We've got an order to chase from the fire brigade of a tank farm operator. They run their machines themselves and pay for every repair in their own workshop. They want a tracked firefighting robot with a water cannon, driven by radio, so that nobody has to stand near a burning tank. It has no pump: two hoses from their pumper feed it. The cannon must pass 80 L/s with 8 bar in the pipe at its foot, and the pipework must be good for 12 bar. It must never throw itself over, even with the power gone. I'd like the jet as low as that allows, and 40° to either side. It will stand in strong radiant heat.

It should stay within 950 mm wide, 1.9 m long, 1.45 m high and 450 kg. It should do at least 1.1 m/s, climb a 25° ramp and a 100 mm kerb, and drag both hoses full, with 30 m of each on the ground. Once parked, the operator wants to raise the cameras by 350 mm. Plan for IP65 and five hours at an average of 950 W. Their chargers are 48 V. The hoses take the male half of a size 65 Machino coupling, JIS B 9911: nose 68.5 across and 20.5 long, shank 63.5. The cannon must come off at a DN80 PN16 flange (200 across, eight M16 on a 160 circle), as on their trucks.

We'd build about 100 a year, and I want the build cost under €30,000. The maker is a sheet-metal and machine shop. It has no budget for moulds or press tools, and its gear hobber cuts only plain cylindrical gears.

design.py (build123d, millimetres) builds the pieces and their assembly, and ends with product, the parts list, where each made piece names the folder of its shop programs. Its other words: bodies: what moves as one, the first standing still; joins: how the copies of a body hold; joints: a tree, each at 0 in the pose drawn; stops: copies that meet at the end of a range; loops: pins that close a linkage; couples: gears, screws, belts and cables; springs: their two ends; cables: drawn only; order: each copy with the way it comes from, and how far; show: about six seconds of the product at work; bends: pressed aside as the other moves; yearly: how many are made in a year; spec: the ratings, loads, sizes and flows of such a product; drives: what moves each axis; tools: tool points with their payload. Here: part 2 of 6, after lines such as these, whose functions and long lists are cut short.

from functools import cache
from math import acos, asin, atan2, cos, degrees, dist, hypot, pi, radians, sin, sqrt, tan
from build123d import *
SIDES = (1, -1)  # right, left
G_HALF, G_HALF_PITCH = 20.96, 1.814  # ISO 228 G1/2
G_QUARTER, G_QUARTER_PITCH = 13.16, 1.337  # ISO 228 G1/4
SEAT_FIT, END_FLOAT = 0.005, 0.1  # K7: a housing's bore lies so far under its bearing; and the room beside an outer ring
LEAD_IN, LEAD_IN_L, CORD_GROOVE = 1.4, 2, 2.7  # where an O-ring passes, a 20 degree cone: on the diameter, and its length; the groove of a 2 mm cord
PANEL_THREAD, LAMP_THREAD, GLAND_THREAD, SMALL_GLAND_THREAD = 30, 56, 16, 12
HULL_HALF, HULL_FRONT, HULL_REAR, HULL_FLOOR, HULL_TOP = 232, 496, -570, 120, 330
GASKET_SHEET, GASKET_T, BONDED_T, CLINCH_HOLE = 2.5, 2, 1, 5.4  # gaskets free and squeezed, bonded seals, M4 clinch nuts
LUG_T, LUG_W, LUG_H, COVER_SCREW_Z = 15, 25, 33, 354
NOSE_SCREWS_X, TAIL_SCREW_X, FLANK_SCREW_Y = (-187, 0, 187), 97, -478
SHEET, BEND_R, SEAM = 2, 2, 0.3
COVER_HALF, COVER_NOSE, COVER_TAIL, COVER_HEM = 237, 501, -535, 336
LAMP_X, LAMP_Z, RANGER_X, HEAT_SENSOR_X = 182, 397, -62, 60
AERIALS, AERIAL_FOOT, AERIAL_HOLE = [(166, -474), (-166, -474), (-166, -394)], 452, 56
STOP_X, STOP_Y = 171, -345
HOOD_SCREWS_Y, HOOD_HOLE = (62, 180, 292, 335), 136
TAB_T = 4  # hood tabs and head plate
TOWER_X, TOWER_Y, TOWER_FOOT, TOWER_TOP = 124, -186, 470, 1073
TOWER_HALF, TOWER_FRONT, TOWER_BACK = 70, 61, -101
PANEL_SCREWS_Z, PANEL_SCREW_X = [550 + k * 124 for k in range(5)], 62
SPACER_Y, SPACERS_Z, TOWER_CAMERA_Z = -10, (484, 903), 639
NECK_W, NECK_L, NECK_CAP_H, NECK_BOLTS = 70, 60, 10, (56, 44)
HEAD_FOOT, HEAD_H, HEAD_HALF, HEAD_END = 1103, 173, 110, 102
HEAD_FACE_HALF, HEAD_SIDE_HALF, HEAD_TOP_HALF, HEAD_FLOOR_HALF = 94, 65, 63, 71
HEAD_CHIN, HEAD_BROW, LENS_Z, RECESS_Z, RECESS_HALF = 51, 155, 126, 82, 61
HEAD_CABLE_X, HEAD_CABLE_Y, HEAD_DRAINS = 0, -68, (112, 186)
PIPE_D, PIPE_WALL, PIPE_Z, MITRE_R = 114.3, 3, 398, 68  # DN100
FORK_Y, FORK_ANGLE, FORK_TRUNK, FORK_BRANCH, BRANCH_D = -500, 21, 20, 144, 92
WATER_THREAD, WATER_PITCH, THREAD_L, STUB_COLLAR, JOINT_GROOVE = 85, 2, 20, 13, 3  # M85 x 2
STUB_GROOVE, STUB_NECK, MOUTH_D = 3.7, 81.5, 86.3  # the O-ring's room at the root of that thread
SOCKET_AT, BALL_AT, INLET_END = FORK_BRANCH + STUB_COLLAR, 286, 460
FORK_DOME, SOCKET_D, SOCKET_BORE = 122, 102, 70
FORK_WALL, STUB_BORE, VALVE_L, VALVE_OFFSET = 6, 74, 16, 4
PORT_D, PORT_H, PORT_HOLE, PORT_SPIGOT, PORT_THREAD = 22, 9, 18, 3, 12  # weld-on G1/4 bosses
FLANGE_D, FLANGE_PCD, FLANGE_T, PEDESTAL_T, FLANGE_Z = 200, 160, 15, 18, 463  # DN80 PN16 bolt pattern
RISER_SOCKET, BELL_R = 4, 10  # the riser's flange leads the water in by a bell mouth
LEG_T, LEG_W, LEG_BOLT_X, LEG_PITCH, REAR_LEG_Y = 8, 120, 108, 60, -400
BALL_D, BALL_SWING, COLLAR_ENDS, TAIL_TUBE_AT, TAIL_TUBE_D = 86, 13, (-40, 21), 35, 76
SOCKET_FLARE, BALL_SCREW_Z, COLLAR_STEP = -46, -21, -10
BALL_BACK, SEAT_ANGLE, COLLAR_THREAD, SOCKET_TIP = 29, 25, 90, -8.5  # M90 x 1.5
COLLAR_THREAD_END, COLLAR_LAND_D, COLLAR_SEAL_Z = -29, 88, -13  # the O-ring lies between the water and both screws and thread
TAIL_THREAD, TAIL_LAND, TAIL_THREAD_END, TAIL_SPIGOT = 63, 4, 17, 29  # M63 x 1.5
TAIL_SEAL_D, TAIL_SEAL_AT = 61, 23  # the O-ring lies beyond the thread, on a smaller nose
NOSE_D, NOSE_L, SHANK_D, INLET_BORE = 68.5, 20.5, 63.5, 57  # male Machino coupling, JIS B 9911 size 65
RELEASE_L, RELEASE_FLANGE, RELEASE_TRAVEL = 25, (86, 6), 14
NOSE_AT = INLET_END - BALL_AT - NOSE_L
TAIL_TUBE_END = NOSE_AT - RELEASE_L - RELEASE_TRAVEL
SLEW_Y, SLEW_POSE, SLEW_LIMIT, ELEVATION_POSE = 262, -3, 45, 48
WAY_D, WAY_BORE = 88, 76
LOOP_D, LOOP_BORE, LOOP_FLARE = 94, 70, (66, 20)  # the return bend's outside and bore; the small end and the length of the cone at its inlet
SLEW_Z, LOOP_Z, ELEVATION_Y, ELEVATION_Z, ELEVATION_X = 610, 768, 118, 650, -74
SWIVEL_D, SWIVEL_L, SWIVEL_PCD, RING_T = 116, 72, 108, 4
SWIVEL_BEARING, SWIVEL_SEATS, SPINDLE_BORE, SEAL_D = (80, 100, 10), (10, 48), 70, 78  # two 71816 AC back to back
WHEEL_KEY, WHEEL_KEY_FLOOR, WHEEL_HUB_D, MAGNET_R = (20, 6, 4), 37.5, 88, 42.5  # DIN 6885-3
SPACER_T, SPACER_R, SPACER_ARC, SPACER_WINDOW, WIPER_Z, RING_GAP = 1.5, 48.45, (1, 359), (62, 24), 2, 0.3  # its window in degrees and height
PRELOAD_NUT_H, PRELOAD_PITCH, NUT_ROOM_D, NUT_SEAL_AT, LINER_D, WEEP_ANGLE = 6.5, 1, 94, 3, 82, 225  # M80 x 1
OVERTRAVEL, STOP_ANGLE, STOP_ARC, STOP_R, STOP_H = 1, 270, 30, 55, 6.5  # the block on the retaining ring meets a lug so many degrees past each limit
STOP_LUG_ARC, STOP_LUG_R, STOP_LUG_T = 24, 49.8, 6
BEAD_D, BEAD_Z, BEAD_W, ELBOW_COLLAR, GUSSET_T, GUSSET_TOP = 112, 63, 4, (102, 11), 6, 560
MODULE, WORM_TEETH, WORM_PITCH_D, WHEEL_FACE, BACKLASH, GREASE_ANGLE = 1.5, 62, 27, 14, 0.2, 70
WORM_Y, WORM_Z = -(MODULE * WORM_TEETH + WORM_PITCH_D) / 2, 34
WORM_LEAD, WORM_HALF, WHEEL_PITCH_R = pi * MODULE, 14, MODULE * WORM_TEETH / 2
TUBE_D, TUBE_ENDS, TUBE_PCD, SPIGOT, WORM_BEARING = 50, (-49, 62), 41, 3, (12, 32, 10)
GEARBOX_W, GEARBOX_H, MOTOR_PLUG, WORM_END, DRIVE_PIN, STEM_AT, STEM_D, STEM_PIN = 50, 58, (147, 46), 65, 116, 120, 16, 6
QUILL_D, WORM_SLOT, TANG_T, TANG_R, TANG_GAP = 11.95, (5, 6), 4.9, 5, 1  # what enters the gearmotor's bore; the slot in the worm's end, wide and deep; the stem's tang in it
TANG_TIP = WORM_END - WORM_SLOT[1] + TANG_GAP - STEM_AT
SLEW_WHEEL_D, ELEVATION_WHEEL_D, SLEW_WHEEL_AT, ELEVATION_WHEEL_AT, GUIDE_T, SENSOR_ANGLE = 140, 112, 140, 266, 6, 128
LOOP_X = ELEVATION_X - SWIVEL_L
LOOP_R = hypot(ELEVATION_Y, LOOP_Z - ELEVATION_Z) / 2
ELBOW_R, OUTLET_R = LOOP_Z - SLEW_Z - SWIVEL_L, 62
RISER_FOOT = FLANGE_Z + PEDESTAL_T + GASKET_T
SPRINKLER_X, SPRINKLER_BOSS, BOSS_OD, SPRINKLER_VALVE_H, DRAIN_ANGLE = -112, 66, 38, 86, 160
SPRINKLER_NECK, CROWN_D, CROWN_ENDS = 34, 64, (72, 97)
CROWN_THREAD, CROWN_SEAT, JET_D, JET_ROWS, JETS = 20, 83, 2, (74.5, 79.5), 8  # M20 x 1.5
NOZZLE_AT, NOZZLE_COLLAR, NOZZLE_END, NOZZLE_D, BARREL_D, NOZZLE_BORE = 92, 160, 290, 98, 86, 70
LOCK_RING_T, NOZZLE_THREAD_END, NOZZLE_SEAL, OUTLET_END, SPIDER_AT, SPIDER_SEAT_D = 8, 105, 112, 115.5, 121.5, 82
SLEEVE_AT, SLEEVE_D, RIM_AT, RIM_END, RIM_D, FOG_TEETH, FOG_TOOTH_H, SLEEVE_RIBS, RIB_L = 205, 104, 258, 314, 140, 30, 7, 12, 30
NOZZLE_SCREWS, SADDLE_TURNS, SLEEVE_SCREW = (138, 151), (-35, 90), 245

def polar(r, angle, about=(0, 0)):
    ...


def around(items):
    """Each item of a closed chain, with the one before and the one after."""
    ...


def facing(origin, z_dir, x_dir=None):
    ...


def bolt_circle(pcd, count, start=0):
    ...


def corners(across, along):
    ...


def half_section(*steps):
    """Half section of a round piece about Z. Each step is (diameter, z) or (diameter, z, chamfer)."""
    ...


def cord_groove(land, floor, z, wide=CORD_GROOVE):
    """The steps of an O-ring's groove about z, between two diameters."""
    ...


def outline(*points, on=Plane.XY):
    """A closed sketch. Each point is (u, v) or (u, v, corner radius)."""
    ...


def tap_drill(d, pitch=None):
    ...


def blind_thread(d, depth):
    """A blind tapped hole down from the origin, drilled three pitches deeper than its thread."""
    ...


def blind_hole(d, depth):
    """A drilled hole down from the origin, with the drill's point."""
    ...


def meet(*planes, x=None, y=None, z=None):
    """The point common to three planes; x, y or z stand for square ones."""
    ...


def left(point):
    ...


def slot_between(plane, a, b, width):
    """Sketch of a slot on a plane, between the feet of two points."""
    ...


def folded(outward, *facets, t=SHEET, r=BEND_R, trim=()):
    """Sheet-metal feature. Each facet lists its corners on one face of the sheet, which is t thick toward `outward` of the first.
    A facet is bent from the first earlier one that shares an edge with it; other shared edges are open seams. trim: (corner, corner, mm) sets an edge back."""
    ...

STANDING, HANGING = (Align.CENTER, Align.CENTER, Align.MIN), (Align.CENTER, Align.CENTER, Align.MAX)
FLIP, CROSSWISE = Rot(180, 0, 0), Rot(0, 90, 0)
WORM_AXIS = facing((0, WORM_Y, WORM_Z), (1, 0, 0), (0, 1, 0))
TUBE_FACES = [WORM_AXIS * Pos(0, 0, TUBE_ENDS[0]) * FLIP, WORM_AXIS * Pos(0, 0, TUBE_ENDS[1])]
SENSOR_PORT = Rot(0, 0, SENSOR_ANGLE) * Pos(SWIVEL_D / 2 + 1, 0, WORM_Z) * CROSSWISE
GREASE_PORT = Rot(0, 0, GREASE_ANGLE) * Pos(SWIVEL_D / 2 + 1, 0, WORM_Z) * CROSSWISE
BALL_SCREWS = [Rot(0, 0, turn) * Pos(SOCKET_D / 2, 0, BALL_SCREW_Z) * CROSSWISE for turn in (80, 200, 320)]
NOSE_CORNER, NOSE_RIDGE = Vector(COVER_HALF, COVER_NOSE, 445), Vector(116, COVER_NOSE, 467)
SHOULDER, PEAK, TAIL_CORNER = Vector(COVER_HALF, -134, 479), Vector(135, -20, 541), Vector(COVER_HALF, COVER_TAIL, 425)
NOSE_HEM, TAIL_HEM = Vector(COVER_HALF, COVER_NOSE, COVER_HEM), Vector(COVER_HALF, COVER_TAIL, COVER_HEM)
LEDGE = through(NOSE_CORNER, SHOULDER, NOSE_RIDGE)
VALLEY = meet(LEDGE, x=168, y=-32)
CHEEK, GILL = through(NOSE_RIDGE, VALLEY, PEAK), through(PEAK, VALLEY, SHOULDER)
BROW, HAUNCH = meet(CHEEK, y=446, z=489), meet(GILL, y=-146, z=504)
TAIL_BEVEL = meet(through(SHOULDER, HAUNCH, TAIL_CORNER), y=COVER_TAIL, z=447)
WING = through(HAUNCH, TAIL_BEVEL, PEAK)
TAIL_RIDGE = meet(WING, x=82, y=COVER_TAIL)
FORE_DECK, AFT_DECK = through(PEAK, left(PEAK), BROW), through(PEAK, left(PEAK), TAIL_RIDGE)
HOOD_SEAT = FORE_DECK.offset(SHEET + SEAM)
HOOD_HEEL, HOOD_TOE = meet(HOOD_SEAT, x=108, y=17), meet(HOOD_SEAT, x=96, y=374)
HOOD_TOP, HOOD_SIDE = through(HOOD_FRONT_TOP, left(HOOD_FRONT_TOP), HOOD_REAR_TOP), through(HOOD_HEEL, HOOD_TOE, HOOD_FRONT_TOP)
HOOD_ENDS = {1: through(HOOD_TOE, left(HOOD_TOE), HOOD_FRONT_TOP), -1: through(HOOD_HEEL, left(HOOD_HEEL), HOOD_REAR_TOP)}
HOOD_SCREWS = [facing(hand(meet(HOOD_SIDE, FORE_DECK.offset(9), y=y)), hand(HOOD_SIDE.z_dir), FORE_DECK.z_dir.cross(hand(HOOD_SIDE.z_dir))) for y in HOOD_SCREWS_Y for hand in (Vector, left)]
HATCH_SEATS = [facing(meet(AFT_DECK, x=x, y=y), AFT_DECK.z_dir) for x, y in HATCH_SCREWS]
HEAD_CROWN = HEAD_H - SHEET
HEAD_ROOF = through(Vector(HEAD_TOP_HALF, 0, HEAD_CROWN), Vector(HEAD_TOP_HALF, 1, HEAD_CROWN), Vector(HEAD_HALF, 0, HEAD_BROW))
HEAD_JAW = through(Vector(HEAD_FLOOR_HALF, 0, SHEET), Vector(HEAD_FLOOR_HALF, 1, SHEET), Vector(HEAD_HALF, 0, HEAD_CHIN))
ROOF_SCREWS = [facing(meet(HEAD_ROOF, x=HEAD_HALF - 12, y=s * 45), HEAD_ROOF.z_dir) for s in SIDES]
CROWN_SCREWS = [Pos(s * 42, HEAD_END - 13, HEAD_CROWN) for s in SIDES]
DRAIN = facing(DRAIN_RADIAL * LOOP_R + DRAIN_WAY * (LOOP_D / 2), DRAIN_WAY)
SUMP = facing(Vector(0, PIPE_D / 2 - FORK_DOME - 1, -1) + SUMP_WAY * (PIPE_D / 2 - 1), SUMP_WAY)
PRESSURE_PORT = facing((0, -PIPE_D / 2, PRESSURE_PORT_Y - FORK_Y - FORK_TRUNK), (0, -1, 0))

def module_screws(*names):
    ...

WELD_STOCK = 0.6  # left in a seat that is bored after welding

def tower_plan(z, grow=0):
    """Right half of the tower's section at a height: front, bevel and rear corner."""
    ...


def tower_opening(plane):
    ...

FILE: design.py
def cover_flank(side):
    """Side wall, front ledge, rear bevel and rear wing, folded from one blank."""
    hand = Vector if side > 0 else left
    wing, wall = Plane(hand(WING.origin), z_dir=hand(WING.z_dir)), Plane.YZ.offset(COVER_HALF)
    with BuildPart() as flank:
        add(folded((1, 0, 0), (NOSE_HEM, NOSE_CORNER, SHOULDER, TAIL_CORNER, TAIL_HEM), (NOSE_CORNER, NOSE_RIDGE, VALLEY, SHOULDER),
                   (SHOULDER, HAUNCH, TAIL_BEVEL, TAIL_CORNER), (HAUNCH, PEAK, TAIL_RIDGE, TAIL_BEVEL)))
        with BuildSketch(wall):
            with Locations((-503, 388)), GridLocations(0, 8, 1, 6):
                SlotOverall(22, 3.5, mode=Mode.ADD)
            with Locations((FLANK_SCREW_Y, COVER_SCREW_Z)):
                Circle(6.6 / 2)
        extrude(amount=SHEET, mode=Mode.SUBTRACT)
        if side < 0:
            mirror(about=Plane.YZ, mode=Mode.REPLACE)
        else:
            extrude(tower_opening(WING), 2 * SHEET, both=True, mode=Mode.SUBTRACT)
        with Locations([facing(meet(wing, x=x, y=y), wing.z_dir) for x, y in AERIALS if x * side > 0]):
            Hole(AERIAL_HOLE / 2, 2 * SHEET)
        with Locations(facing(meet(wing, x=side * STOP_X, y=STOP_Y), wing.z_dir)):
            Hole(PANEL_THREAD / 2 + 0.25, 2 * SHEET)
    return flank.part


def make_right_flank():
    return cover_flank(1)


def make_left_flank():
    return cover_flank(-1)


def cover_cheek(side):
    """The slotted facets between ledge and top."""
    with BuildPart() as cheek:
        add(folded(CHEEK.z_dir, (NOSE_RIDGE, BROW, PEAK, VALLEY), (PEAK, HAUNCH, SHOULDER, VALLEY), trim=[(NOSE_RIDGE, VALLEY, SHEET), (VALLEY, SHOULDER, SHEET)]))
        vents = [slot_between(CHEEK, meet(CHEEK, FORE_DECK.offset(-13), y=y), meet(CHEEK, LEDGE.offset(10), y=y), 4) for y in range(136, 380, 26)]
        gills = [slot_between(GILL, meet(GILL, WING.offset(-8), x=x), meet(GILL, LEDGE.offset(10), x=179 + (x - 156) * 0.8), 4) for x in range(156, 210, 9)]
        tail = slot_between(GILL, *[meet(GILL, LEDGE.offset(10), x=x) for x in (215, 224)], 4)
        for slot in [*vents, *gills, tail]:
            extrude(slot, 2 * SHEET, both=True, mode=Mode.SUBTRACT)
        if side < 0:
            mirror(about=Plane.YZ, mode=Mode.REPLACE)
    return cheek.part


def make_right_cheek():
    return cover_cheek(1)


def make_left_cheek():
    return cover_cheek(-1)


def across(*half):
    """A facet that is symmetric about the middle, from the corners of its right half."""
    return [*map(Vector, half), *[left(Vector(p)) for p in half[::-1]]]


def make_cover_top():
    with BuildPart() as top:
        add(folded((0, 0, 1), across(PEAK, BROW), across(BROW, NOSE_RIDGE)))
        opening = across(meet(FORE_DECK, HOOD_SIDE, y=HOOD_HEEL.Y + 2), meet(FORE_DECK, HOOD_SIDE, y=HOOD_TOE.Y - 2))
        extrude(Face(Wire.make_polygon(opening)), 2 * SHEET, both=True, mode=Mode.SUBTRACT)
    return top.part


def make_nose_panel():
    with BuildPart() as nose:
        add(folded((0, 1, 0), across(NOSE_HEM, NOSE_CORNER, NOSE_RIDGE)))
        with BuildSketch(Plane.XZ.offset(-COVER_NOSE)):
            for x, d in ((LAMP_X, LAMP_THREAD), (-LAMP_X, LAMP_THREAD), (RANGER_X, PANEL_THREAD), (HEAT_SENSOR_X, GLAND_THREAD)):
                with Locations((x, LAMP_Z)):
                    Circle(d / 2 + 0.25)
            with Locations([(x, COVER_SCREW_Z) for x in NOSE_SCREWS_X]):
                Circle(6.6 / 2)
            for k in range(-4, 5):
                with Locations((7 * k, LAMP_Z)):
                    SlotOverall(38 if k % 2 else 24, 3.5, rotation=90)
        extrude(amount=-SHEET, mode=Mode.SUBTRACT)
    return nose.part


def make_nose_frame():
    """Closes the cover's front, so that the nose panel comes off with its lamps."""
    half = [(COVER_HALF, COVER_HEM), (COVER_HALF, NOSE_CORNER.Z, 2 * BEND_R), (NOSE_RIDGE.X, NOSE_RIDGE.Z)]
    with BuildPart() as frame:
        with BuildSketch(Plane.XZ.offset(-COVER_NOSE)):
            add(outline(*half, *[(-x, *rest) for x, *rest in half[::-1]]))
            with Locations((0, LAMP_Z)):
                RectangleRounded(2 * LAMP_X + 72, 68, 20, mode=Mode.SUBTRACT)
            with Locations([(x, COVER_SCREW_Z) for x in NOSE_SCREWS_X]):
                Circle(6.6 / 2, mode=Mode.SUBTRACT)
        extrude(amount=SHEET)
    return frame.part


def make_tail_panel():
    wall, arch = Plane.XZ.offset(-COVER_TAIL), PIPE_D + 18
    with BuildPart() as tail:
        add(folded((0, -1, 0), across(TAIL_HEM, TAIL_CORNER, TAIL_BEVEL, TAIL_RIDGE)))
        with BuildSketch(wall):
            with Locations((0, PIPE_Z - 54)):
                SlotCenterToCenter(100, arch, rotation=90)
            for s in SIDES:
                with Locations((s * TAIL_SCREW_X, COVER_SCREW_Z)):
                    Circle(6.6 / 2)
                with Locations([(s * x, meet(WING, x=x, y=COVER_TAIL).Z - 27) for x in range(88, 220, 16)]):
                    SlotOverall(38, 5, rotation=90 + s * 17)
        extrude(amount=SHEET, mode=Mode.SUBTRACT)
    return tail.part


def make_hatch():
    edge = across(PEAK, TAIL_RIDGE)
    with BuildPart() as hatch:
        add(folded((0, 0, 1), edge, trim=[(p, q, 0.6) for _, p, q in around(edge)]))
        extrude(tower_opening(AFT_DECK), 2 * SHEET, both=True, mode=Mode.SUBTRACT)
        with Locations(HATCH_SEATS):
            Hole(4.5 / 2, 2 * SHEET)
    return hatch.part


def make_hatch_frame():
    window = [(-95, -62), (95, -62), (85, -95), (25, -95), (25, -320), (65, -320), (50, -500), (-50, -500), (-60, -290)]
    with BuildPart() as frame:
        add(folded((0, 0, -1), across(PEAK, TAIL_RIDGE), trim=[(TAIL_RIDGE, left(TAIL_RIDGE), 0.1)]))
        extrude(tower_opening(AFT_DECK), 2 * SHEET, both=True, mode=Mode.SUBTRACT)
        extrude(Face(Wire.make_polygon([meet(AFT_DECK, x=x, y=y) for x, y in window])), 2 * SHEET, both=True, mode=Mode.SUBTRACT)
        with Locations(HATCH_SEATS):
            Hole(CLINCH_HOLE / 2, 2 * SHEET)
    return frame.part


def hood_half(end):
    """Front or rear half of the hood round the riser."""
    split = SLEW_Y + end * SEAM
    top, foot = ([meet(level, HOOD_SIDE, y=split), meet(level, HOOD_SIDE, HOOD_ENDS[end])] for level in (HOOD_TOP, HOOD_SEAT))
    side = [*top, *foot[::-1]]
    with BuildPart() as hood:
        add(folded((0, 0, 1), across(*top), side, [left(p) for p in side], across(top[1], foot[1])))
        with Locations(facing(meet(HOOD_TOP, x=0, y=SLEW_Y), HOOD_TOP.z_dir)):
            Hole(HOOD_HOLE / 2, 2 * SHEET)
        with Locations([at for at in HOOD_SCREWS if (at.position.Y - SLEW_Y) * end > 0]):
            Hole(4.5 / 2, 2 * SHEET)
    return hood.part


def make_front_hood():
    return hood_half(1)


def make_rear_hood():
    return hood_half(-1)


def make_hood_tab():
    with BuildPart() as tab:
        with BuildSketch(), Locations((0, -4)):
            RectangleRounded(18, 18, 2)
        extrude(amount=-TAB_T)
        Hole(4 / 2)
    return tab.part


# ---------------------------------------------------------------- tower and head

def tower_facets():
    """Face, both bevels, left wall, right wall."""
    foot, top = tower_plan(TOWER_FOOT), tower_plan(TOWER_TOP)
    return [across(foot[0], top[0]), *[[hand(p) for p in (foot[k], foot[k + 1], top[k + 1], top[k])] for k in (0, 1) for hand in (left, Vector)]]


def tower_sheet(facets):
    with BuildPart() as shell:
        add(folded((1, 1, 0), *facets))
        with BuildSketch(Plane.YZ):
            with Locations((-52, TOWER_TOP - 53)), GridLocations(0, 13, 1, 5):
                RectangleRounded(50, 6, 2)
            with Locations([(SPACER_Y, z) for z in SPACERS_Z]):
                Circle(4.5 / 2)
        extrude(amount=TOWER_HALF + SHEET, both=True, mode=Mode.SUBTRACT)
        with BuildSketch(Plane.XZ.offset(-TOWER_FRONT)):
            with Locations((0, TOWER_TOP - 21)), GridLocations(0, 12, 1, 3):
                RectangleRounded(32, 6, 2)
            with Locations((0, TOWER_CAMERA_Z)):
                Circle(PANEL_THREAD / 2 + 0.25)
        extrude(amount=-SHEET, mode=Mode.SUBTRACT)
    return shell.part


def make_tower_shell():
    return tower_sheet(tower_facets()[:4])


def make_tower_wall():  # welded on, as the closed channel would meet the brake's punch
    return tower_sheet(tower_facets()[4:])


STRIP_W, STRIP_T = 2 * (TOWER_HALF - PANEL_SCREW_X), 6


def make_tower_strip():
    with BuildPart() as strip:
        with BuildSketch(), Locations((0, (TOWER_FOOT + TOWER_TOP) / 2)):
            Rectangle(STRIP_W, TOWER_TOP - TOWER_FOOT - 20)
        extrude(amount=-STRIP_T)
        with Locations([(0, z) for z in PANEL_SCREWS_Z]):
            Hole(4 / 2)
    return strip.part


def make_tower_panel():
    with BuildPart() as panel:
        with BuildSketch(), Locations((0, (TOWER_FOOT + TOWER_TOP) / 2)):
            RectangleRounded(2 * (TOWER_HALF + SHEET), TOWER_TOP - TOWER_FOOT, 2)
        extrude(amount=SHEET)
        with Locations([(s * PANEL_SCREW_X, z) for s in SIDES for z in PANEL_SCREWS_Z]):
            Hole(4.5 / 2)
    return panel.part


def make_head_floor():
    floor = [(HEAD_FLOOR_HALF, s * HEAD_END, SHEET) for s in SIDES]
    jaw = [*map(Vector, floor), *head_eaves(HEAD_JAW)[::-1]]
    with BuildPart() as pan:
        add(folded((0, 0, -1), across(*floor), jaw, [left(p) for p in jaw]))
        with Locations(corners(*NECK_BOLTS)):
            Hole(5.5 / 2)
        with Locations(module_screws("Gas detector")):
            Hole(5 / 2)
        with Locations((HEAD_CABLE_X, HEAD_CABLE_Y)):
            Hole(GLAND_THREAD / 2 + 0.5)
        with Locations(corners(*HEAD_DRAINS)):
            Hole(8 / 2)
    return pan.part


def make_head_plate():
    """Lies between neck and head, and takes the threads of the detector's screws and of the gland."""
    with BuildPart() as plate:
        with BuildSketch():
            RectangleRounded(2 * HEAD_FLOOR_HALF - 12, 2 * HEAD_END - 32, 8)
        extrude(amount=TAB_T)
        with Locations(corners(*NECK_BOLTS)):
            Hole(5.5 / 2)
        with Locations(module_screws("Gas detector")):
            Hole(4 / 2)
        with Locations((HEAD_CABLE_X, HEAD_CABLE_Y)):
            Hole(GLAND_THREAD / 2)
    return plate.part


def head_eaves(plane):
    """Where the head's right-hand walls meet its roof or its jaw, from front to rear."""
    return [meet(plane, x=x, y=y) for x, y in ((HEAD_FACE_HALF, HEAD_END), (HEAD_HALF, HEAD_SIDE_HALF), (HEAD_HALF, -HEAD_SIDE_HALF), (HEAD_FACE_HALF, -HEAD_END))]


def make_head_face():
    roof, jaw = head_eaves(HEAD_ROOF), head_eaves(HEAD_JAW)
    corner = [roof[0], roof[1], jaw[1], jaw[0]]
    with BuildPart() as face:
        add(folded((0, 1, 0), across((HEAD_FLOOR_HALF, HEAD_END, SHEET), jaw[0], roof[0], (HEAD_TOP_HALF, HEAD_END, HEAD_CROWN)), corner, [left(p) for p in corner]))
        with BuildSketch(Plane.XZ.offset(-HEAD_END)):
            with Locations((0, RECESS_Z)):
                RectangleRounded(2 * RECESS_HALF, HEAD_H, 12, align=(Align.CENTER, Align.MIN))
            for s in SIDES:
                with Locations([(s * (44 + 13 * i), 25 + 3 * i + 9 * k) for i in range(4) for k in range(5)]):
                    SlotOverall(10, 3.5, rotation=s * 13)
        extrude(amount=-SHEET, mode=Mode.SUBTRACT)
    return face.part


def make_lens_plate():
    """Floor of the recess in the head's face; its flange carries the lid."""
    fold = (HEAD_TOP_HALF, HEAD_END, HEAD_CROWN)
    with BuildPart() as plate:
        add(folded((0, -1, 0), across((HEAD_TOP_HALF, HEAD_END, RECESS_Z - 5), fold), across(fold, (HEAD_TOP_HALF, HEAD_END - 22, HEAD_CROWN))))
        with Locations(facing((0, HEAD_END, LENS_Z), (0, 1, 0))):
            Hole(PANEL_THREAD / 2 + 0.25, 2 * SHEET)
        with Locations(CROWN_SCREWS):
            Hole(CLINCH_HOLE / 2, 2 * SHEET)
    return plate.part


def make_head_side():
    under = HEAD_ROOF.offset(-SHEET)
    fold, lip = ([meet(under, x=x, y=s * HEAD_SIDE_HALF) for s in SIDES] for x in (HEAD_HALF, HEAD_HALF - 22))
    with BuildPart() as side:
        add(folded((1, 0, 0), [*fold, *head_eaves(HEAD_JAW)[2:0:-1]], [*fold, *lip[::-1]]))
        with Locations(ROOF_SCREWS):
            Hole(CLINCH_HOLE / 2, 2 * SHEET)
    return side.part


def make_head_lid():
    crown = [(HEAD_TOP_HALF, s * HEAD_END, HEAD_CROWN) for s in SIDES]
    roof = [*map(Vector, crown), *head_eaves(HEAD_ROOF)[::-1]]
    with BuildPart() as lid:
        add(folded((0, 0, 1), across(*crown), roof, [left(p) for p in roof]))
        with PolarLocations(0, 2), Locations(ROOF_SCREWS + CROWN_SCREWS):
            Hole(4.5 / 2, 2 * SHEET)
    return lid.part


# ---------------------------------------------------------------- inlets and main pipe

def branch(side):
    """An inlet's plane on the Y-piece: z along the branch, y up."""
    return Plane((0, 0, 0), x_dir=(cos(radians(FORK_ANGLE)), side * sin(radians(FORK_ANGLE)), 0), z_dir=(side * sin(radians(FORK_ANGLE)), -cos(radians(FORK_ANGLE)), 0))


def fork_body(wall=0, past=0):
    """The Y-piece's outside, or its water room when a wall is given."""
    with BuildPart() as fork:
        with BuildSketch(Plane.YZ):
            r = PIPE_D / 2 - wall
            add(outline((FORK_TRUNK + past, 0), (FORK_TRUNK + past, r), (-FORK_DOME + wall, r, r - 1), (-FORK_DOME + wall, 0)))
        revolve(axis=Axis.Y)
        for side in SIDES:
            with BuildSketch(branch(side).offset(20)):
                Circle(BRANCH_D / 2 - wall)
            extrude(amount=FORK_BRANCH - 20 + past)
    return fork.part


def make_y_piece():
    with BuildPart() as fork:
        add(fork_body())
        add(fork_body(FORK_WALL, 1), mode=Mode.SUBTRACT)
        with Locations(SUMP):
            Hole(PORT_HOLE / 2, 2 * FORK_WALL)
    return fork.part


def make_port_boss():
    """Welded into a waterway's wall, it gives a G1/4 fitting its length of thread and a flat face for its seal."""
    with BuildPart() as boss:
        revolve(half_section((G_QUARTER, -PORT_SPIGOT), (PORT_HOLE - 0.2, -PORT_SPIGOT, 0.5), (PORT_HOLE - 0.2, 0), (PORT_D, 0), (PORT_D, PORT_H, 0.3), (G_QUARTER, PORT_H)), Axis.Z)
    return boss.part


def make_inlet_stub():
    """Weld-on end with a male M85 x 2 thread; z = 0 is its shoulder."""
    with BuildPart() as stub:
        revolve(half_section((STUB_BORE, -STUB_COLLAR), (BRANCH_D + 4, -STUB_COLLAR, 1), (BRANCH_D + 4, 0), (STUB_NECK, 0), (STUB_NECK, STUB_GROOVE), (WATER_THREAD, STUB_GROOVE),
                             (WATER_THREAD, THREAD_L, 1.5), (STUB_BORE, THREAD_L)), Axis.Z)
    return stub.part


def seat_d(z, play=0):
    """Diameter of the cone that touches the inlet ball at SEAT_ANGLE, so far from the ball's centre."""
    return round((BALL_D + 2 * play - 2 * abs(z) * sin(radians(SEAT_ANGLE))) / cos(radians(SEAT_ANGLE)), 2)


def seat_z(d, play=0):
    """How far from the ball's centre that cone has a diameter."""
    return round((BALL_D + 2 * play - d * cos(radians(SEAT_ANGLE))) / 2 / sin(radians(SEAT_ANGLE)), 2)


def make_inlet_socket():
    """Holds the check valve. Its plain tip takes the collar's screws and O-ring outside, and is the ball's rear seat inside."""
    ball, seat, neck, land = BALL_AT - SOCKET_AT, THREAD_L + VALVE_L, COLLAR_THREAD - 2.4, COLLAR_LAND_D - 0.1
    flare, shoulder, crest, tip = (ball + z for z in (SOCKET_FLARE, COLLAR_ENDS[0], COLLAR_THREAD_END + 1, SOCKET_TIP))
    with BuildPart() as socket:
        revolve(half_section((WATER_THREAD, STUB_GROOVE), (MOUTH_D, STUB_GROOVE), (MOUTH_D, 1.3), (MOUTH_D + LEAD_IN, 0),
                             (92, 0, 1), (92, 52, 1), (86, 52), (86, 58), (92, 58, 1), (92, 76), (90, 76), (90, 79), (92, 79), (92, flare), (SOCKET_D, flare + 4), (SOCKET_D, shoulder),
                             (neck, shoulder), (neck, shoulder + JOINT_GROOVE), (COLLAR_THREAD, shoulder + JOINT_GROOVE), (COLLAR_THREAD, crest - 1), (land, crest),
                             (land, tip - LEAD_IN_L), (land - LEAD_IN, tip), (seat_d(SOCKET_TIP - 3, 0.1), tip), (seat_d(SOCKET_TIP - 3, 0.1), tip - 3),
                             (SOCKET_BORE, ball - seat_z(SOCKET_BORE, 0.1)), (SOCKET_BORE, seat), (82, seat), (82, THREAD_L + JOINT_GROOVE),
                             (85.5, THREAD_L + JOINT_GROOVE), (85.5, THREAD_L), (WATER_THREAD, THREAD_L)), Axis.Z)
    return socket.part


def make_ball_collar():
    """Screws over the socket and bears the ball's thrust on its cone; three brass screws lock it, on the dry side of its O-ring."""
    (back, front), bore = COLLAR_ENDS, BALL_D + 0.2
    relief, run_out, groove, floor = COLLAR_THREAD + 0.5, COLLAR_THREAD_END + JOINT_GROOVE, BALL_D + 5, SOCKET_TIP + 0.5
    with BuildPart() as collar:
        revolve(half_section((COLLAR_THREAD, back), (SOCKET_D, back, 0.5), (SOCKET_D, COLLAR_STEP, 1), (97, COLLAR_STEP), (97, 5), (82, front),
                             (seat_d(front), front), (bore, seat_z(bore)), (bore, 2), (groove, 2), (groove, -2), (bore, -2), (bore, floor), (COLLAR_LAND_D, floor),
                             *cord_groove(COLLAR_LAND_D, COLLAR_LAND_D + 3.1, COLLAR_SEAL_Z)[::-1],
                             (COLLAR_LAND_D, run_out), (relief, run_out), (relief, COLLAR_THREAD_END), (COLLAR_THREAD, COLLAR_THREAD_END)), Axis.Z)
        with Locations(BALL_SCREWS):
            Hole(8 / 2, 10)
    return collar.part

def tail_spigot(mouth, sense):
    """The end that screws into the tail tube: pilot, relief, thread, the O-ring's nose with its lead-in, and end face."""
    pilot, neck, nose = TAIL_LAND - 1, TAIL_THREAD - 2.2, TAIL_SEAL_D - 0.1
    steps = [(SHANK_D, pilot), (neck, pilot), (neck, pilot + JOINT_GROOVE), (TAIL_THREAD, pilot + JOINT_GROOVE), (TAIL_THREAD, TAIL_THREAD_END), (nose, TAIL_THREAD_END + 1),
             (nose, TAIL_SPIGOT - LEAD_IN_L), (nose - LEAD_IN, TAIL_SPIGOT), (INLET_BORE, TAIL_SPIGOT)]
    return [(d, mouth + sense * z, *edge) for d, z, *edge in steps]


def make_inlet_ball():
    waist = sqrt(BALL_D ** 2 - SHANK_D ** 2) / 2
    with BuildPart() as ball:
        Sphere(BALL_D / 2)
        with Locations((0, 0, -BALL_BACK)):
            Cylinder(BALL_D, BALL_BACK + waist, align=STANDING, mode=Mode.INTERSECT)
        Hole(INLET_BORE / 2)
        revolve(half_section((INLET_BORE, waist), (SHANK_D, waist), *tail_spigot(TAIL_TUBE_AT, 1)), Axis.Z)
    return ball.part


def make_tail_tube():
    """Joins ball and coupling; each bottoms on a shoulder in it."""
    pilot, relief, run_out = SHANK_D + 0.1, TAIL_THREAD + 0.5, TAIL_THREAD_END + JOINT_GROOVE
    socket = [(pilot, 0, 0.5), (pilot, TAIL_LAND), (TAIL_THREAD, TAIL_LAND), (TAIL_THREAD, TAIL_THREAD_END), (relief, TAIL_THREAD_END), (relief, run_out), (TAIL_SEAL_D, run_out),
              *cord_groove(TAIL_SEAL_D, TAIL_SEAL_D + 3.8, TAIL_SEAL_AT, 3.2), (TAIL_SEAL_D, TAIL_SPIGOT), (INLET_BORE, TAIL_SPIGOT)]
    with BuildPart() as tube:
        revolve(half_section(*[(d, TAIL_TUBE_AT + z, *edge) for d, z, *edge in socket[::-1]], (TAIL_TUBE_D, TAIL_TUBE_AT, 2), (TAIL_TUBE_D, TAIL_TUBE_END - 12),
                             (TAIL_TUBE_D + 3, TAIL_TUBE_END - 10), (TAIL_TUBE_D + 3, TAIL_TUBE_END - 7), (TAIL_TUBE_D, TAIL_TUBE_END - 7), (TAIL_TUBE_D, TAIL_TUBE_END - 4),
                             (TAIL_TUBE_D + 3, TAIL_TUBE_END - 4), (TAIL_TUBE_D + 3, TAIL_TUBE_END, 1), *[(d, TAIL_TUBE_END - z, *edge) for d, z, *edge in socket]), Axis.Z)
    return tube.part


def make_hose_tail():
    """Male Machino coupling, JIS B 9911 size 65: the pawls of the hose's half latch behind the nose."""
    end = NOSE_AT + NOSE_L
    with BuildPart() as tail:
        revolve(half_section(*tail_spigot(TAIL_TUBE_END, -1)[::-1], (SHANK_D, NOSE_AT), (NOSE_D, NOSE_AT), (NOSE_D, end, 1.5), (INLET_BORE, end, 1)), Axis.Z)
    return tail.part


def make_release_ring():
    """The hose's pawls push it back; pressed forward against the nose, it lifts them."""
    (flange, thick), back, bore = RELEASE_FLANGE, NOSE_AT - RELEASE_L, SHANK_D + 0.3
    with BuildPart() as ring:
        revolve(half_section((bore, back, 0.3), (flange, back, 1.5), (flange, back + thick, 1.5), (NOSE_D, back + thick), (NOSE_D, NOSE_AT, 0.5), (bore, NOSE_AT, 0.3)), Axis.Z)
    return ring.part


MITRE = 22.5
MITRE_LEG = MITRE_R * tan(radians(MITRE))
MAIN_L = SLEW_Y - MITRE_R + MITRE_LEG - FORK_Y - FORK_TRUNK
UPSTAND_Z = PIPE_Z + MITRE_R - MITRE_LEG
UPSTAND_L = FLANGE_Z + 8 - UPSTAND_Z


def mitred_pipe(long, start, end):
    """DN100 pipe along z; each end is cut at an angle about y."""
    with BuildPart() as pipe:
        with BuildSketch(Plane.XY.offset(-PIPE_D)):
            Circle(PIPE_D / 2)
            Circle(PIPE_D / 2 - PIPE_WALL, mode=Mode.SUBTRACT)
        extrude(amount=long + 2 * PIPE_D)
        split(bisect_by=Plane(Rot(0, -start, 0)), keep=Keep.TOP)
        split(bisect_by=Plane(Pos(0, 0, long) * Rot(0, -end, 0)), keep=Keep.BOTTOM)
    return pipe.part


def make_main_pipe():
    with BuildPart() as pipe:
        add(mitred_pipe(MAIN_L, 0, -MITRE))
        with Locations(PRESSURE_PORT):
            Hole(PORT_HOLE / 2, 2 * PIPE_WALL)
    return pipe.part


def make_pipe_mitre():
    return mitred_pipe(2 * MITRE_LEG, MITRE, -MITRE)


def make_upstand():
    return mitred_pipe(UPSTAND_L, MITRE, 0)


def pipe_flange(thick, bore, socket, depth, bolt_hole):
    """Socket-weld flange; z = 0 is the gasket face."""
    with BuildPart() as flange:
        revolve(half_section((bore, 0), (FLANGE_D, 0, 1), (FLANGE_D, thick, 1), (socket, thick, 0.5), (socket, thick - depth), (bore, thick - depth)), Axis.Z)
        with Locations(bolt_circle(FLANGE_PCD, 8, 22.5)):
            Hole(bolt_hole / 2)
    return flange.part


def make_pedestal_flange():
    """Its bore is the pipe's, so that the torch runs the sealing seam all round from inside, 10 under the face."""
    return pipe_flange(PEDESTAL_T, PIPE_D - 2 * PIPE_WALL, PIPE_D + 0.7, 8, 16)


def make_riser_flange():
    with BuildPart() as flange:
        add(pipe_flange(FLANGE_T, SPINDLE_BORE, WAY_D + 0.2, RISER_SOCKET, 18))
        fillet(flange.edges().group_by(Axis.Z)[0].sort_by_distance((0, 0, 0))[0], BELL_R)
    return flange.part


def make_flange_gasket():
    with BuildPart() as gasket:
        with BuildSketch():
            Circle(FLANGE_D / 2 - 1)
        extrude(amount=GASKET_SHEET / 2, both=True)
        Hole(110 / 2)
        with Locations(bolt_circle(FLANGE_PCD, 8, 22.5)):
            Hole(18 / 2)
    return gasket.part


def make_pipe_leg():
    web, toe, high = PIPE_D / 2, LEG_BOLT_X + 18, FLANGE_Z - HULL_TOP
    with BuildPart() as leg:
        extrude(outline((web, high), (web, 0, 2.5 * LEG_T), (toe, 0), (toe, LEG_T), (web + LEG_T, LEG_T, 1.5 * LEG_T), (web + LEG_T, high), on=Plane.XZ), LEG_W / 2, both=True)
        with Locations([(LEG_BOLT_X, s * LEG_PITCH / 2) for s in SIDES]):
            Hole(10 / 2)
    return leg.part


# ---------------------------------------------------------------- monitor swivels, z from the housing's mouth

NUT_Z = SWIVEL_SEATS[1] + SWIVEL_BEARING[2]
LINER_Z, SEAL_Z, SPINDLE_END = NUT_Z + PRELOAD_NUT_H + 1, SWIVEL_L - 4, SWIVEL_L - 1
WHEEL_KEYWAY_TOP = WHEEL_KEY_FLOOR + WHEEL_KEY[2] + 0.2
MAGNET_SEAT = Rot(0, 0, SENSOR_ANGLE) * Pos(MAGNET_R, 0, 0) * CROSSWISE
WEEP_PORT = Rot(0, 0, WEEP_ANGLE) * Pos(BEAD_D / 2, 0, BEAD_Z + BEAD_W / 2) * CROSSWISE
WEEP, RING_DRAIN, RING_DRAIN_D = (3, 11), polar(47.7, WEEP_ANGLE), 2
PRELOAD_HOLES, PRELOAD_HOLE = bolt_circle(85.5, 4, 45), (2.5, 3)
ROOM_LEAD_IN = 0.6  # a side, at 30 degrees, into the nut's room and the liner


def sector(inner, outer, start, arc, foot, top):
    """Part of a ring about Z, between two radii and two heights."""
    return Solid.revolve(Rot(0, 0, start) * half_section((2 * inner, foot), (2 * outer, foot), (2 * outer, top), (2 * inner, top)), arc, Axis.Z)


def spindle_blank(foot):
    """A spindle as it is welded: its shank is plain, and has stock on it and on its shoulder."""
    rough, shoulder = SWIVEL_BEARING[0] + 2 * WELD_STOCK, SWIVEL_SEATS[0] + WELD_STOCK
    with BuildPart() as blank:
        revolve(half_section((SPINDLE_BORE, foot), (WAY_D, foot, 0.5), (WAY_D, shoulder), (rough, shoulder), (rough, SPINDLE_END), (SPINDLE_BORE, SPINDLE_END)), Axis.Z)
    return blank.part


def spindle(foot):
    """The hollow shaft of a swivel: a tight seat for the first bearing, a sliding one for wheel and second bearing, keyway, M80 x 1 thread, O-ring groove."""
    d, land, groove, step = SWIVEL_BEARING[0], SEAL_D - 0.3, SEAL_D - 3.2, SWIVEL_SEATS[0] + SWIVEL_BEARING[2]
    tight, sliding, relief, thread_end = d + 0.01, d - 0.02, d - 1.6 * PRELOAD_PITCH, NUT_Z + PRELOAD_NUT_H
    with BuildPart() as shaft:
        revolve(half_section((SPINDLE_BORE, foot), (WAY_D, foot, 0.5), (WAY_D, SWIVEL_SEATS[0], 1), (tight, SWIVEL_SEATS[0]), (tight, step), (sliding, step + 1),
                             (sliding, NUT_Z - 1.5), (relief, NUT_Z - 1.5), (relief, NUT_Z + 0.5), (sliding, NUT_Z + 0.5), (sliding, thread_end, 0.5), (land, thread_end),
                             *cord_groove(land, groove, SEAL_Z), (land, SPINDLE_END, 0.5), (SPINDLE_BORE, SPINDLE_END)), Axis.Z)
        with BuildSketch(Plane.YZ.offset(WHEEL_KEY_FLOOR)), Locations((0, WORM_Z)):
            SlotOverall(*WHEEL_KEY[:2], rotation=90)
        extrude(amount=WHEEL_KEY[2], mode=Mode.SUBTRACT)
    return shaft.part


SPINDLE_FEET = (RISER_FOOT + FLANGE_T - RISER_SOCKET - SLEW_Z, ELEVATION_X + OUTLET_R)


def make_riser():
    return spindle(SPINDLE_FEET[0])


def make_elevation_spindle():
    return spindle(SPINDLE_FEET[1])


def make_riser_gusset():
    high = GUSSET_TOP - RISER_FOOT - FLANGE_T
    with BuildPart() as gusset:
        extrude(outline((5, 0), (20, 0), (20, 5), (3, high), (0, high), (0, 5)), GUSSET_T / 2, both=True)
    return gusset.part


def make_stop_lug():
    with BuildPart() as lug:
        add(sector(WAY_D / 2, STOP_LUG_R, 0, STOP_LUG_ARC, 0, STOP_LUG_T))
    return lug.part


def make_preload_nut():
    """Draws the inner rings together until the pair has no play; thread adhesive locks and seals it. The O-ring on its rim shuts the weep's room off from the bearings."""
    bore, rim, (d, deep) = SWIVEL_BEARING[0], NUT_ROOM_D - 0.3, PRELOAD_HOLE
    with BuildPart() as nut:
        revolve(half_section((bore, 0), (WHEEL_HUB_D, 0), (WHEEL_HUB_D, 0.5), (rim, 0.5), *cord_groove(rim, NUT_ROOM_D - 3.4, NUT_SEAL_AT), (rim, PRELOAD_NUT_H, 0.3), (bore, PRELOAD_NUT_H)), Axis.Z)
        with Locations((0, 0, PRELOAD_NUT_H)), Locations(PRELOAD_HOLES):
            add(blind_hole(d, deep), mode=Mode.SUBTRACT)  # for a pin spanner
    return nut.part


def make_seal_liner():
    """The O-ring's running face. It is bedded in retaining compound, and comes out with heat."""
    d = LINER_D - 0.06
    with BuildPart() as liner:
        revolve(half_section((SEAL_D, LINER_Z + ROOM_LEAD_IN / tan(pi / 6)), (SEAL_D + 2 * ROOM_LEAD_IN, LINER_Z), (d, LINER_Z), (d, SWIVEL_L, 0.3), (SEAL_D, SWIVEL_L)), Axis.Z)
    return liner.part


def swivel_casting(stock=0):
    """Barrel and worm tube, drafted from the worm's plane; stock lies on the faces that are machined."""
    draft = tan(radians(1.5))
    with BuildPart() as casting:
        waist = SWIVEL_D + 2 * WORM_Z * draft
        revolve(half_section((0, -stock), (waist - 2 * (WORM_Z + stock) * draft, -stock), (waist, WORM_Z), (waist - 2 * (SWIVEL_L - WORM_Z + stock) * draft, SWIVEL_L + stock), (0, SWIVEL_L + stock)), Axis.Z)
        ends = [(0, TUBE_ENDS[0] - 1.4 * stock), (TUBE_D, TUBE_ENDS[0] - stock), (TUBE_D, TUBE_ENDS[1] + stock), (0, TUBE_ENDS[1] + 1.4 * stock)]
        revolve(WORM_AXIS * Rot(0, 0, 45) * half_section(*ends), Axis(WORM_AXIS))
    return casting.part


def make_swivel_housing():
    seat = SWIVEL_BEARING[1] - SEAT_FIT
    with BuildPart() as housing:
        add(swivel_casting())
        revolve(half_section((0, 0), (seat + 1, 0), (seat, 0.5), (seat, NUT_Z), (NUT_ROOM_D + 2 * ROOM_LEAD_IN, NUT_Z), (NUT_ROOM_D, NUT_Z + ROOM_LEAD_IN / tan(pi / 6)),
                             (NUT_ROOM_D, LINER_Z), (LINER_D, LINER_Z, 0.5), (LINER_D, SWIVEL_L), (0, SWIVEL_L)), Axis.Z, mode=Mode.SUBTRACT)
        add(sector(BEAD_D / 2, SWIVEL_D, 0, 360, BEAD_Z, BEAD_Z + BEAD_W), mode=Mode.SUBTRACT)
        with Locations(WORM_AXIS):
            Hole((WORM_BEARING[1] - SEAT_FIT) / 2)
        with Locations(FLIP), Locations(bolt_circle(SWIVEL_PCD, 6)):
            add(blind_thread(4, 10), mode=Mode.SUBTRACT)
        with Locations(TUBE_FACES), Locations(bolt_circle(TUBE_PCD, 3, 60)):
            add(blind_thread(4, 10), mode=Mode.SUBTRACT)
        with Locations(SENSOR_PORT):
            Hole(8 / 2, 14)
        with Locations(GREASE_PORT):
            Hole(6 / 2, 14)
        with Locations(WEEP_PORT):
            add(blind_hole(*WEEP), mode=Mode.SUBTRACT)  # between the two O-rings: water that passes the first runs out here
    return housing.part


def make_bearing_spacer():
    """Stands between the outer rings, on ground edges; the worm passes through its window."""
    arc, high = SPACER_WINDOW
    with BuildPart() as spacer:
        add(sector(SPACER_R, SPACER_R + SPACER_T, SPACER_ARC[0], SPACER_ARC[1] - SPACER_ARC[0], SWIVEL_SEATS[0] + SWIVEL_BEARING[2], SWIVEL_SEATS[1]))
        add(sector(WAY_D / 2, SWIVEL_D / 2, 270 - arc / 2, arc, WORM_Z - high / 2, WORM_Z + high / 2), mode=Mode.SUBTRACT)
        with Locations(SENSOR_PORT, GREASE_PORT):
            Hole(8.5 / 2, 14)
    return spacer.part


def retaining_ring_blank():
    bore, foot = WAY_D + 0.6, -RING_T - STOP_H
    with BuildPart() as blank:
        revolve(half_section((bore, foot), (2 * STOP_R, foot, 0.5), (2 * STOP_R, -RING_T), (SWIVEL_D, -RING_T, 0.5), (SWIVEL_D, -RING_GAP), (SWIVEL_BEARING[1] - 0.1, -RING_GAP),
                             (SWIVEL_BEARING[1] - 0.1, SWIVEL_SEATS[0], 0.5), (95, SWIVEL_SEATS[0]), (95, SWIVEL_SEATS[0] - 2), (bore, SWIVEL_SEATS[0] - 2),
                             *cord_groove(bore, WAY_D + 3.3, WIPER_Z)[::-1]), Axis.Z)
    return blank.part


def make_retaining_ring():
    """Its spigot clamps both outer rings and their spacer, and the block under it runs between the spindle's two stop lugs."""
    with BuildPart() as ring:
        add(retaining_ring_blank())
        add(sector(WAY_D / 2, SWIVEL_D / 2, STOP_ANGLE + STOP_ARC / 2, 360 - STOP_ARC, -RING_T - STOP_H, -RING_T), mode=Mode.SUBTRACT)
        with Locations(bolt_circle(SWIVEL_PCD, 6)):
            Hole(4.5 / 2)
        with Locations(RING_DRAIN):
            Hole(RING_DRAIN_D / 2)  # condensate and spent grease leave under the lowest bearing
    return ring.part


def wheel_flank(radius, z, side):
    """The angle, from the middle of a tooth gap, at which the worm's flank generates the wheel's, at a radius and a height."""
    pitch_r, rise, lean, along = WORM_PITCH_D / 2, WORM_LEAD / (2 * pi), side * tan(radians(20)), 0
    for _ in range(20):  # the flanks touch where their normal passes through the pitch point
        y = -WORM_Y - sqrt(radius ** 2 - along ** 2)
        r = hypot(y, z)
        along = (y - pitch_r) / (lean * y / r + rise * z / r ** 2)
    flank = side * (WORM_LEAD / 2 + BACKLASH) / 2 - lean * (r - pitch_r) + rise * atan2(z, y)
    return degrees(asin(along / radius) - (along - flank) / WHEEL_PITCH_R)


def wheel_teeth(z):
    """Section of the worm wheel at a height, with a tooth on +x; its roots follow the worm round."""
    root, tip = -WORM_Y - sqrt((WORM_PITCH_D / 2 + 1.2 * MODULE) ** 2 - z ** 2), WHEEL_PITCH_R + MODULE
    gap = [[(r, wheel_flank(r, z, s)) for r in (root, (root + tip) / 2, tip)[::s]] for s in (-1, 1)]
    flanks = [[(*polar(r, (k + 0.5) * 360 / WORM_TEETH + angle), z) for r, angle in flank] for k in range(WORM_TEETH) for flank in gap]
    return Face(Wire([e for _, flank, after in around(flanks) for e in (Edge.make_three_point_arc(*flank), Edge.make_line(flank[2], after[0]))]))


def make_worm_wheel():
    """Hobbed radially, so that its hollow teeth wrap the worm and bear on it along lines."""
    half, bore = (SWIVEL_SEATS[1] - SWIVEL_SEATS[0] - SWIVEL_BEARING[2]) / 2 - END_FLOAT, SWIVEL_BEARING[0]
    with BuildPart() as wheel:
        loft([wheel_teeth(k * WHEEL_FACE / 4) for k in range(-2, 3)])
        Hole(84 / 2)
        revolve(half_section((bore, -half, 0.5), (WHEEL_HUB_D, -half), (WHEEL_HUB_D, half), (bore, half, 0.5)), Axis.Z)
        Box(WHEEL_KEYWAY_TOP, WHEEL_KEY[1], SWIVEL_L, align=(Align.MIN, Align.CENTER, Align.CENTER), mode=Mode.SUBTRACT)
        revolve(MAGNET_SEAT * half_section((0, -1.2), (4.1, 0), (4.1, 7), (0, 7)), Axis(MAGNET_SEAT), mode=Mode.SUBTRACT)
    return wheel.part


WORM_SHOULDERS = (TUBE_ENDS[0] + SPIGOT + WORM_BEARING[2], TUBE_ENDS[1] - SPIGOT - WORM_BEARING[2])


def worm_blank():
    seat, tip, (near, far) = WORM_BEARING[0] + 0.01, WORM_PITCH_D + 2 * MODULE, WORM_SHOULDERS
    with BuildPart() as blank:
        revolve(half_section((0, near - 10), (seat, near - 10, 0.5), (seat, near), (18, near), (18, -WORM_HALF), (tip, -WORM_HALF), (tip, WORM_HALF), (18, WORM_HALF), (18, far), (seat, far),
                             (seat, far + 10), (QUILL_D, far + 11), (QUILL_D, WORM_END, 0.5), (0, WORM_END)), Axis.Z)
    return blank.part


def make_worm():
    """It ends in a slot just past its bearing, so both bearings are pressed on before the gearmotor slides over it from the side."""
    half, floor = WORM_SLOT[0] / 2, WORM_END - WORM_SLOT[1]
    root, crest = WORM_PITCH_D / 2 - 1.25 * MODULE, WORM_PITCH_D / 2 + MODULE + 0.3
    gap = [(r, s * (WORM_LEAD / 4 + (r - WORM_PITCH_D / 2) * tan(radians(20)))) for r, s in ((root, -1), (crest, -1), (crest, 1), (root, 1))]
    groove = Solid.sweep(outline(*gap, on=Plane.XZ), Edge.make_helix(WORM_LEAD, WORM_LEAD, WORM_PITCH_D / 2), is_frenet=True)
    with BuildPart() as worm:
        add(worm_blank())
        for turn in range(-4, 4):
            with Locations(Pos(0, 0, turn * WORM_LEAD) * Rot(0, 0, 180)):
                add(groove, mode=Mode.SUBTRACT)
        slot = outline((-half - 0.5, WORM_END), (-half, WORM_END - 0.5), (-half, floor, 0.5), (half, floor, 0.5), (half, WORM_END - 0.5), (half + 0.5, WORM_END), on=Plane.YZ)
        extrude(slot, QUILL_D, both=True, mode=Mode.SUBTRACT)
    return worm.part


def make_worm_cap():
    with BuildPart() as cap:
        revolve(half_section((0, -1), (26, -1), (26, END_FLOAT - SPIGOT), (WORM_BEARING[1] - 0.1, END_FLOAT - SPIGOT, 0.5), (WORM_BEARING[1] - 0.1, 0), (TUBE_D, 0), (TUBE_D, RING_T, 0.5), (30, RING_T), (26, 10), (0, 10)), Axis.Z)
        with Locations(bolt_circle(TUBE_PCD, 3, 60)):
            Hole(4.5 / 2)
    return cap.part


def handwheel_stem(wheel_at):
    """Its greased shank is pinned in the gearmotor's hollow output, and its tang turns the worm; the origin is on the shoulder."""
    long = wheel_at - STEM_AT
    with BuildPart() as stem:
        revolve(half_section((0, TANG_TIP), (QUILL_D, TANG_TIP, 0.5), (QUILL_D, 0), (STEM_D, 0), (STEM_D, long), (9.95, long), (9.95, long + 18, 0.5), (0, long + 18)), Axis.Z)
        with BuildSketch(Plane.YZ), Locations([(s * (TANG_T / 2 + TANG_R), TANG_TIP) for s in SIDES]):
            SlotCenterToCenter(2 * WORM_SLOT[1], 2 * TANG_R, rotation=90)  # the tang's flats and their run-out
        extrude(amount=QUILL_D, both=True, mode=Mode.SUBTRACT)
        with Locations([Pos(0, 0, z) * CROSSWISE for z in (DRIVE_PIN - STEM_AT, long + STEM_PIN)]):
            Hole(3 / 2)
    return stem.part


def make_slew_stem():
    return handwheel_stem(SLEW_WHEEL_AT)


def make_elevation_stem():
    return handwheel_stem(ELEVATION_WHEEL_AT)


def make_stem_guide():
    """Steadies the long stem on the loop; the origin is on the pipe's axis."""
    with BuildPart() as guide:
        with BuildSketch():
            add(outline((-WAY_D / 2, -13), (-WAY_D / 2, 13), (WORM_Y - 13, 13, 12), (WORM_Y - 13, -13, 12)))
        extrude(amount=GUIDE_T / 2, both=True)
        with Locations((WORM_Y, 0)):
            Hole(STEM_D / 2 + 0.5)
    return guide.part


# ---------------------------------------------------------------- monitor waterways, bent in the xy plane

def bend_body(d, radius, angle, lead=0, tail=0):
    """A solid bend about z that starts on -y heading +x, with straights before and after."""
    start = Plane((0, -radius, 0), x_dir=(0, -1, 0), z_dir=(1, 0, 0))
    with BuildPart() as bend:
        with BuildSketch(start):
            Circle(d / 2)
        revolve(axis=Axis.Z, revolution_arc=angle)
        for plane, long in ((start, -lead), (Plane(Rot(0, 0, angle) * start.location), tail)):
            if long:
                with BuildSketch(plane):
                    Circle(d / 2)
                extrude(amount=long)
    return bend.part


ELBOW_TAIL = -LOOP_X - ELBOW_R
ELBOW_FOOT = facing((0, -ELBOW_R, 0), (-1, 0, 0), (0, -1, 0))
LOOP_MOUTHS = [facing((0, s * LOOP_R, 0), (-1, 0, 0), (0, s, 0)) for s in (-1, 1)]  # inlet, outlet
SPRINKLER_PORT = facing((ELBOW_R + SPRINKLER_BOSS, -SPRINKLER_X - ELBOW_R, 0), (1, 0, 0), (0, 0, 1))


def riser_elbow_body():
    with BuildPart() as body:
        add(bend_body(WAY_D, ELBOW_R, 90, tail=ELBOW_TAIL))
        with Locations(SPRINKLER_PORT):
            Cylinder(BOSS_OD / 2, SPRINKLER_BOSS - 30, align=HANGING)
        fillet(body.edges().filter_by(GeomType.BSPLINE), 4)
        d, high = ELBOW_COLLAR
        revolve(ELBOW_FOOT * half_section((0, 0), (d, 0), (d, 2 - high), (WAY_D + 3, -high), (WAY_D - 3, -high - 4), (0, -high - 4)), Axis(ELBOW_FOOT))
    return body.part


def make_riser_elbow():
    with BuildPart() as elbow:
        add(riser_elbow_body())
        with Locations(SPRINKLER_PORT):
            Hole(tap_drill(G_HALF, G_HALF_PITCH) / 2, SPRINKLER_BOSS)
            Hole(G_HALF / 2, 16)
        add(bend_body(WAY_BORE, ELBOW_R, 90, tail=ELBOW_TAIL), mode=Mode.SUBTRACT)
    return elbow.part


def loop_room():
    """The water's room in the return bend; its inlet flares to the riser elbow's bore."""
    (d, long), inlet = LOOP_FLARE, LOOP_MOUTHS[0]
    with BuildPart() as room:
        add(bend_body(LOOP_BORE, LOOP_R, 180))
        revolve(inlet * half_section((0, 0), (WAY_BORE, 0), (d, -long), (0, -long)), Axis(inlet))
    return room.part


def make_return_bend():
    """Lies furthest from the jet's line, so it has the thickest wall."""
    with BuildPart() as bend:
        add(bend_body(LOOP_D, LOOP_R, 180))
        add(loop_room(), mode=Mode.SUBTRACT)
        with Locations(DRAIN):
            Hole(PORT_HOLE / 2, 15)
    return bend.part


def make_outlet_elbow():
    with BuildPart() as elbow:
        add(bend_body(WAY_D, OUTLET_R, 90))
        add(bend_body(WAY_BORE, OUTLET_R, 90), mode=Mode.SUBTRACT)
    return elbow.part


OUTLET_THREAD_AT = NOZZLE_AT - LOCK_RING_T - WATER_PITCH


def make_outlet_stub():
    """Its M85 x 2 thread has a turn to spare and its seal is radial, so the nozzle is turned upright before the lock ring is tightened; z along the jet."""
    bore, shoulder, land, groove = NOZZLE_BORE + 2, OUTLET_THREAD_AT - STUB_GROOVE, SPIDER_SEAT_D - 0.1, SPIDER_SEAT_D - 3.3
    with BuildPart() as stub:
        revolve(half_section((bore, OUTLET_R), (WAY_D, OUTLET_R, 1), (WAY_D, shoulder), (STUB_NECK, shoulder), (STUB_NECK, OUTLET_THREAD_AT), (WATER_THREAD, OUTLET_THREAD_AT),
                             (WATER_THREAD, NOZZLE_THREAD_END, 1), (land, NOZZLE_THREAD_END), *cord_groove(land, groove, NOZZLE_SEAL), (land, OUTLET_END, 0.5), (bore, OUTLET_END)), Axis.Z)
    return stub.part


SPRINKLER_JETS = [Rot(0, 0, (k + 0.25 + row / 2) * 360 / JETS) * Pos(SPRINKLER_NECK / 2, 0, z) * CROSSWISE for row, z in enumerate(JET_ROWS) for k in range(JETS)]


def make_sprinkler():
    """Two rows of jets in its neck strike the inside of the crown."""
    relief = CROWN_THREAD - 2.4
    with BuildPart() as head:
        revolve(half_section((13, -14), (G_HALF, -14, 1), (G_HALF, -3), (18, -3), (18, 0), (34, 0), (44, 8), (44, 20), (54, 20), (54, 23), (44, 23), (44, 56), (SPRINKLER_NECK, 58),
                             (SPRINKLER_NECK, CROWN_SEAT), (relief, CROWN_SEAT), (relief, CROWN_SEAT + JOINT_GROOVE), (CROWN_THREAD, CROWN_SEAT + JOINT_GROOVE),
                             (CROWN_THREAD, CROWN_ENDS[1], 1), (0, CROWN_ENDS[1]), (0, 84.9), (13, 81)), Axis.Z)
        with Locations(SPRINKLER_JETS):
            Hole(JET_D / 2, 13)
    return head.part


def make_sprinkler_crown():
    """Its two cones fan the jets out 33 and 58 degrees below the level: the flat sheet falls on tail and tracks, the steep one on nose and hood."""
    (foot, top), knee = CROWN_ENDS, JET_ROWS[0] + 2
    cones = [(SPRINKLER_NECK + 4, CROWN_SEAT), (46, knee), (48, knee), (CROWN_D - 2, foot)]
    with BuildPart() as crown:
        revolve(half_section((CROWN_THREAD, top), (CROWN_THREAD, CROWN_SEAT), *cones, (CROWN_D, foot), (CROWN_D, top, 1.5)), Axis.Z)
    return crown.part


# ---------------------------------------------------------------- nozzle, z along the jet

SPIDER_CLIP = (85.5, 2.5, 2.65)  # DIN 472 size 82: groove, thickness, groove's width
LOCK_RING_HOLES = [Rot(0, 0, turn) * Pos(NOZZLE_D / 2, 0, LOCK_RING_T / 2) * CROSSWISE for turn in range(45, 360, 90)]
SLEEVE_SEAL = NOZZLE_END - 20
NOZZLE_PADS = [Rot(0, 0, turn) * Pos(NOZZLE_D / 2, 0, z) * CROSSWISE for turn in SADDLE_TURNS for z in NOZZLE_SCREWS]
SLEEVE_PAD = Pos(SLEEVE_D / 2 + 5, 0, SLEEVE_SCREW) * CROSSWISE
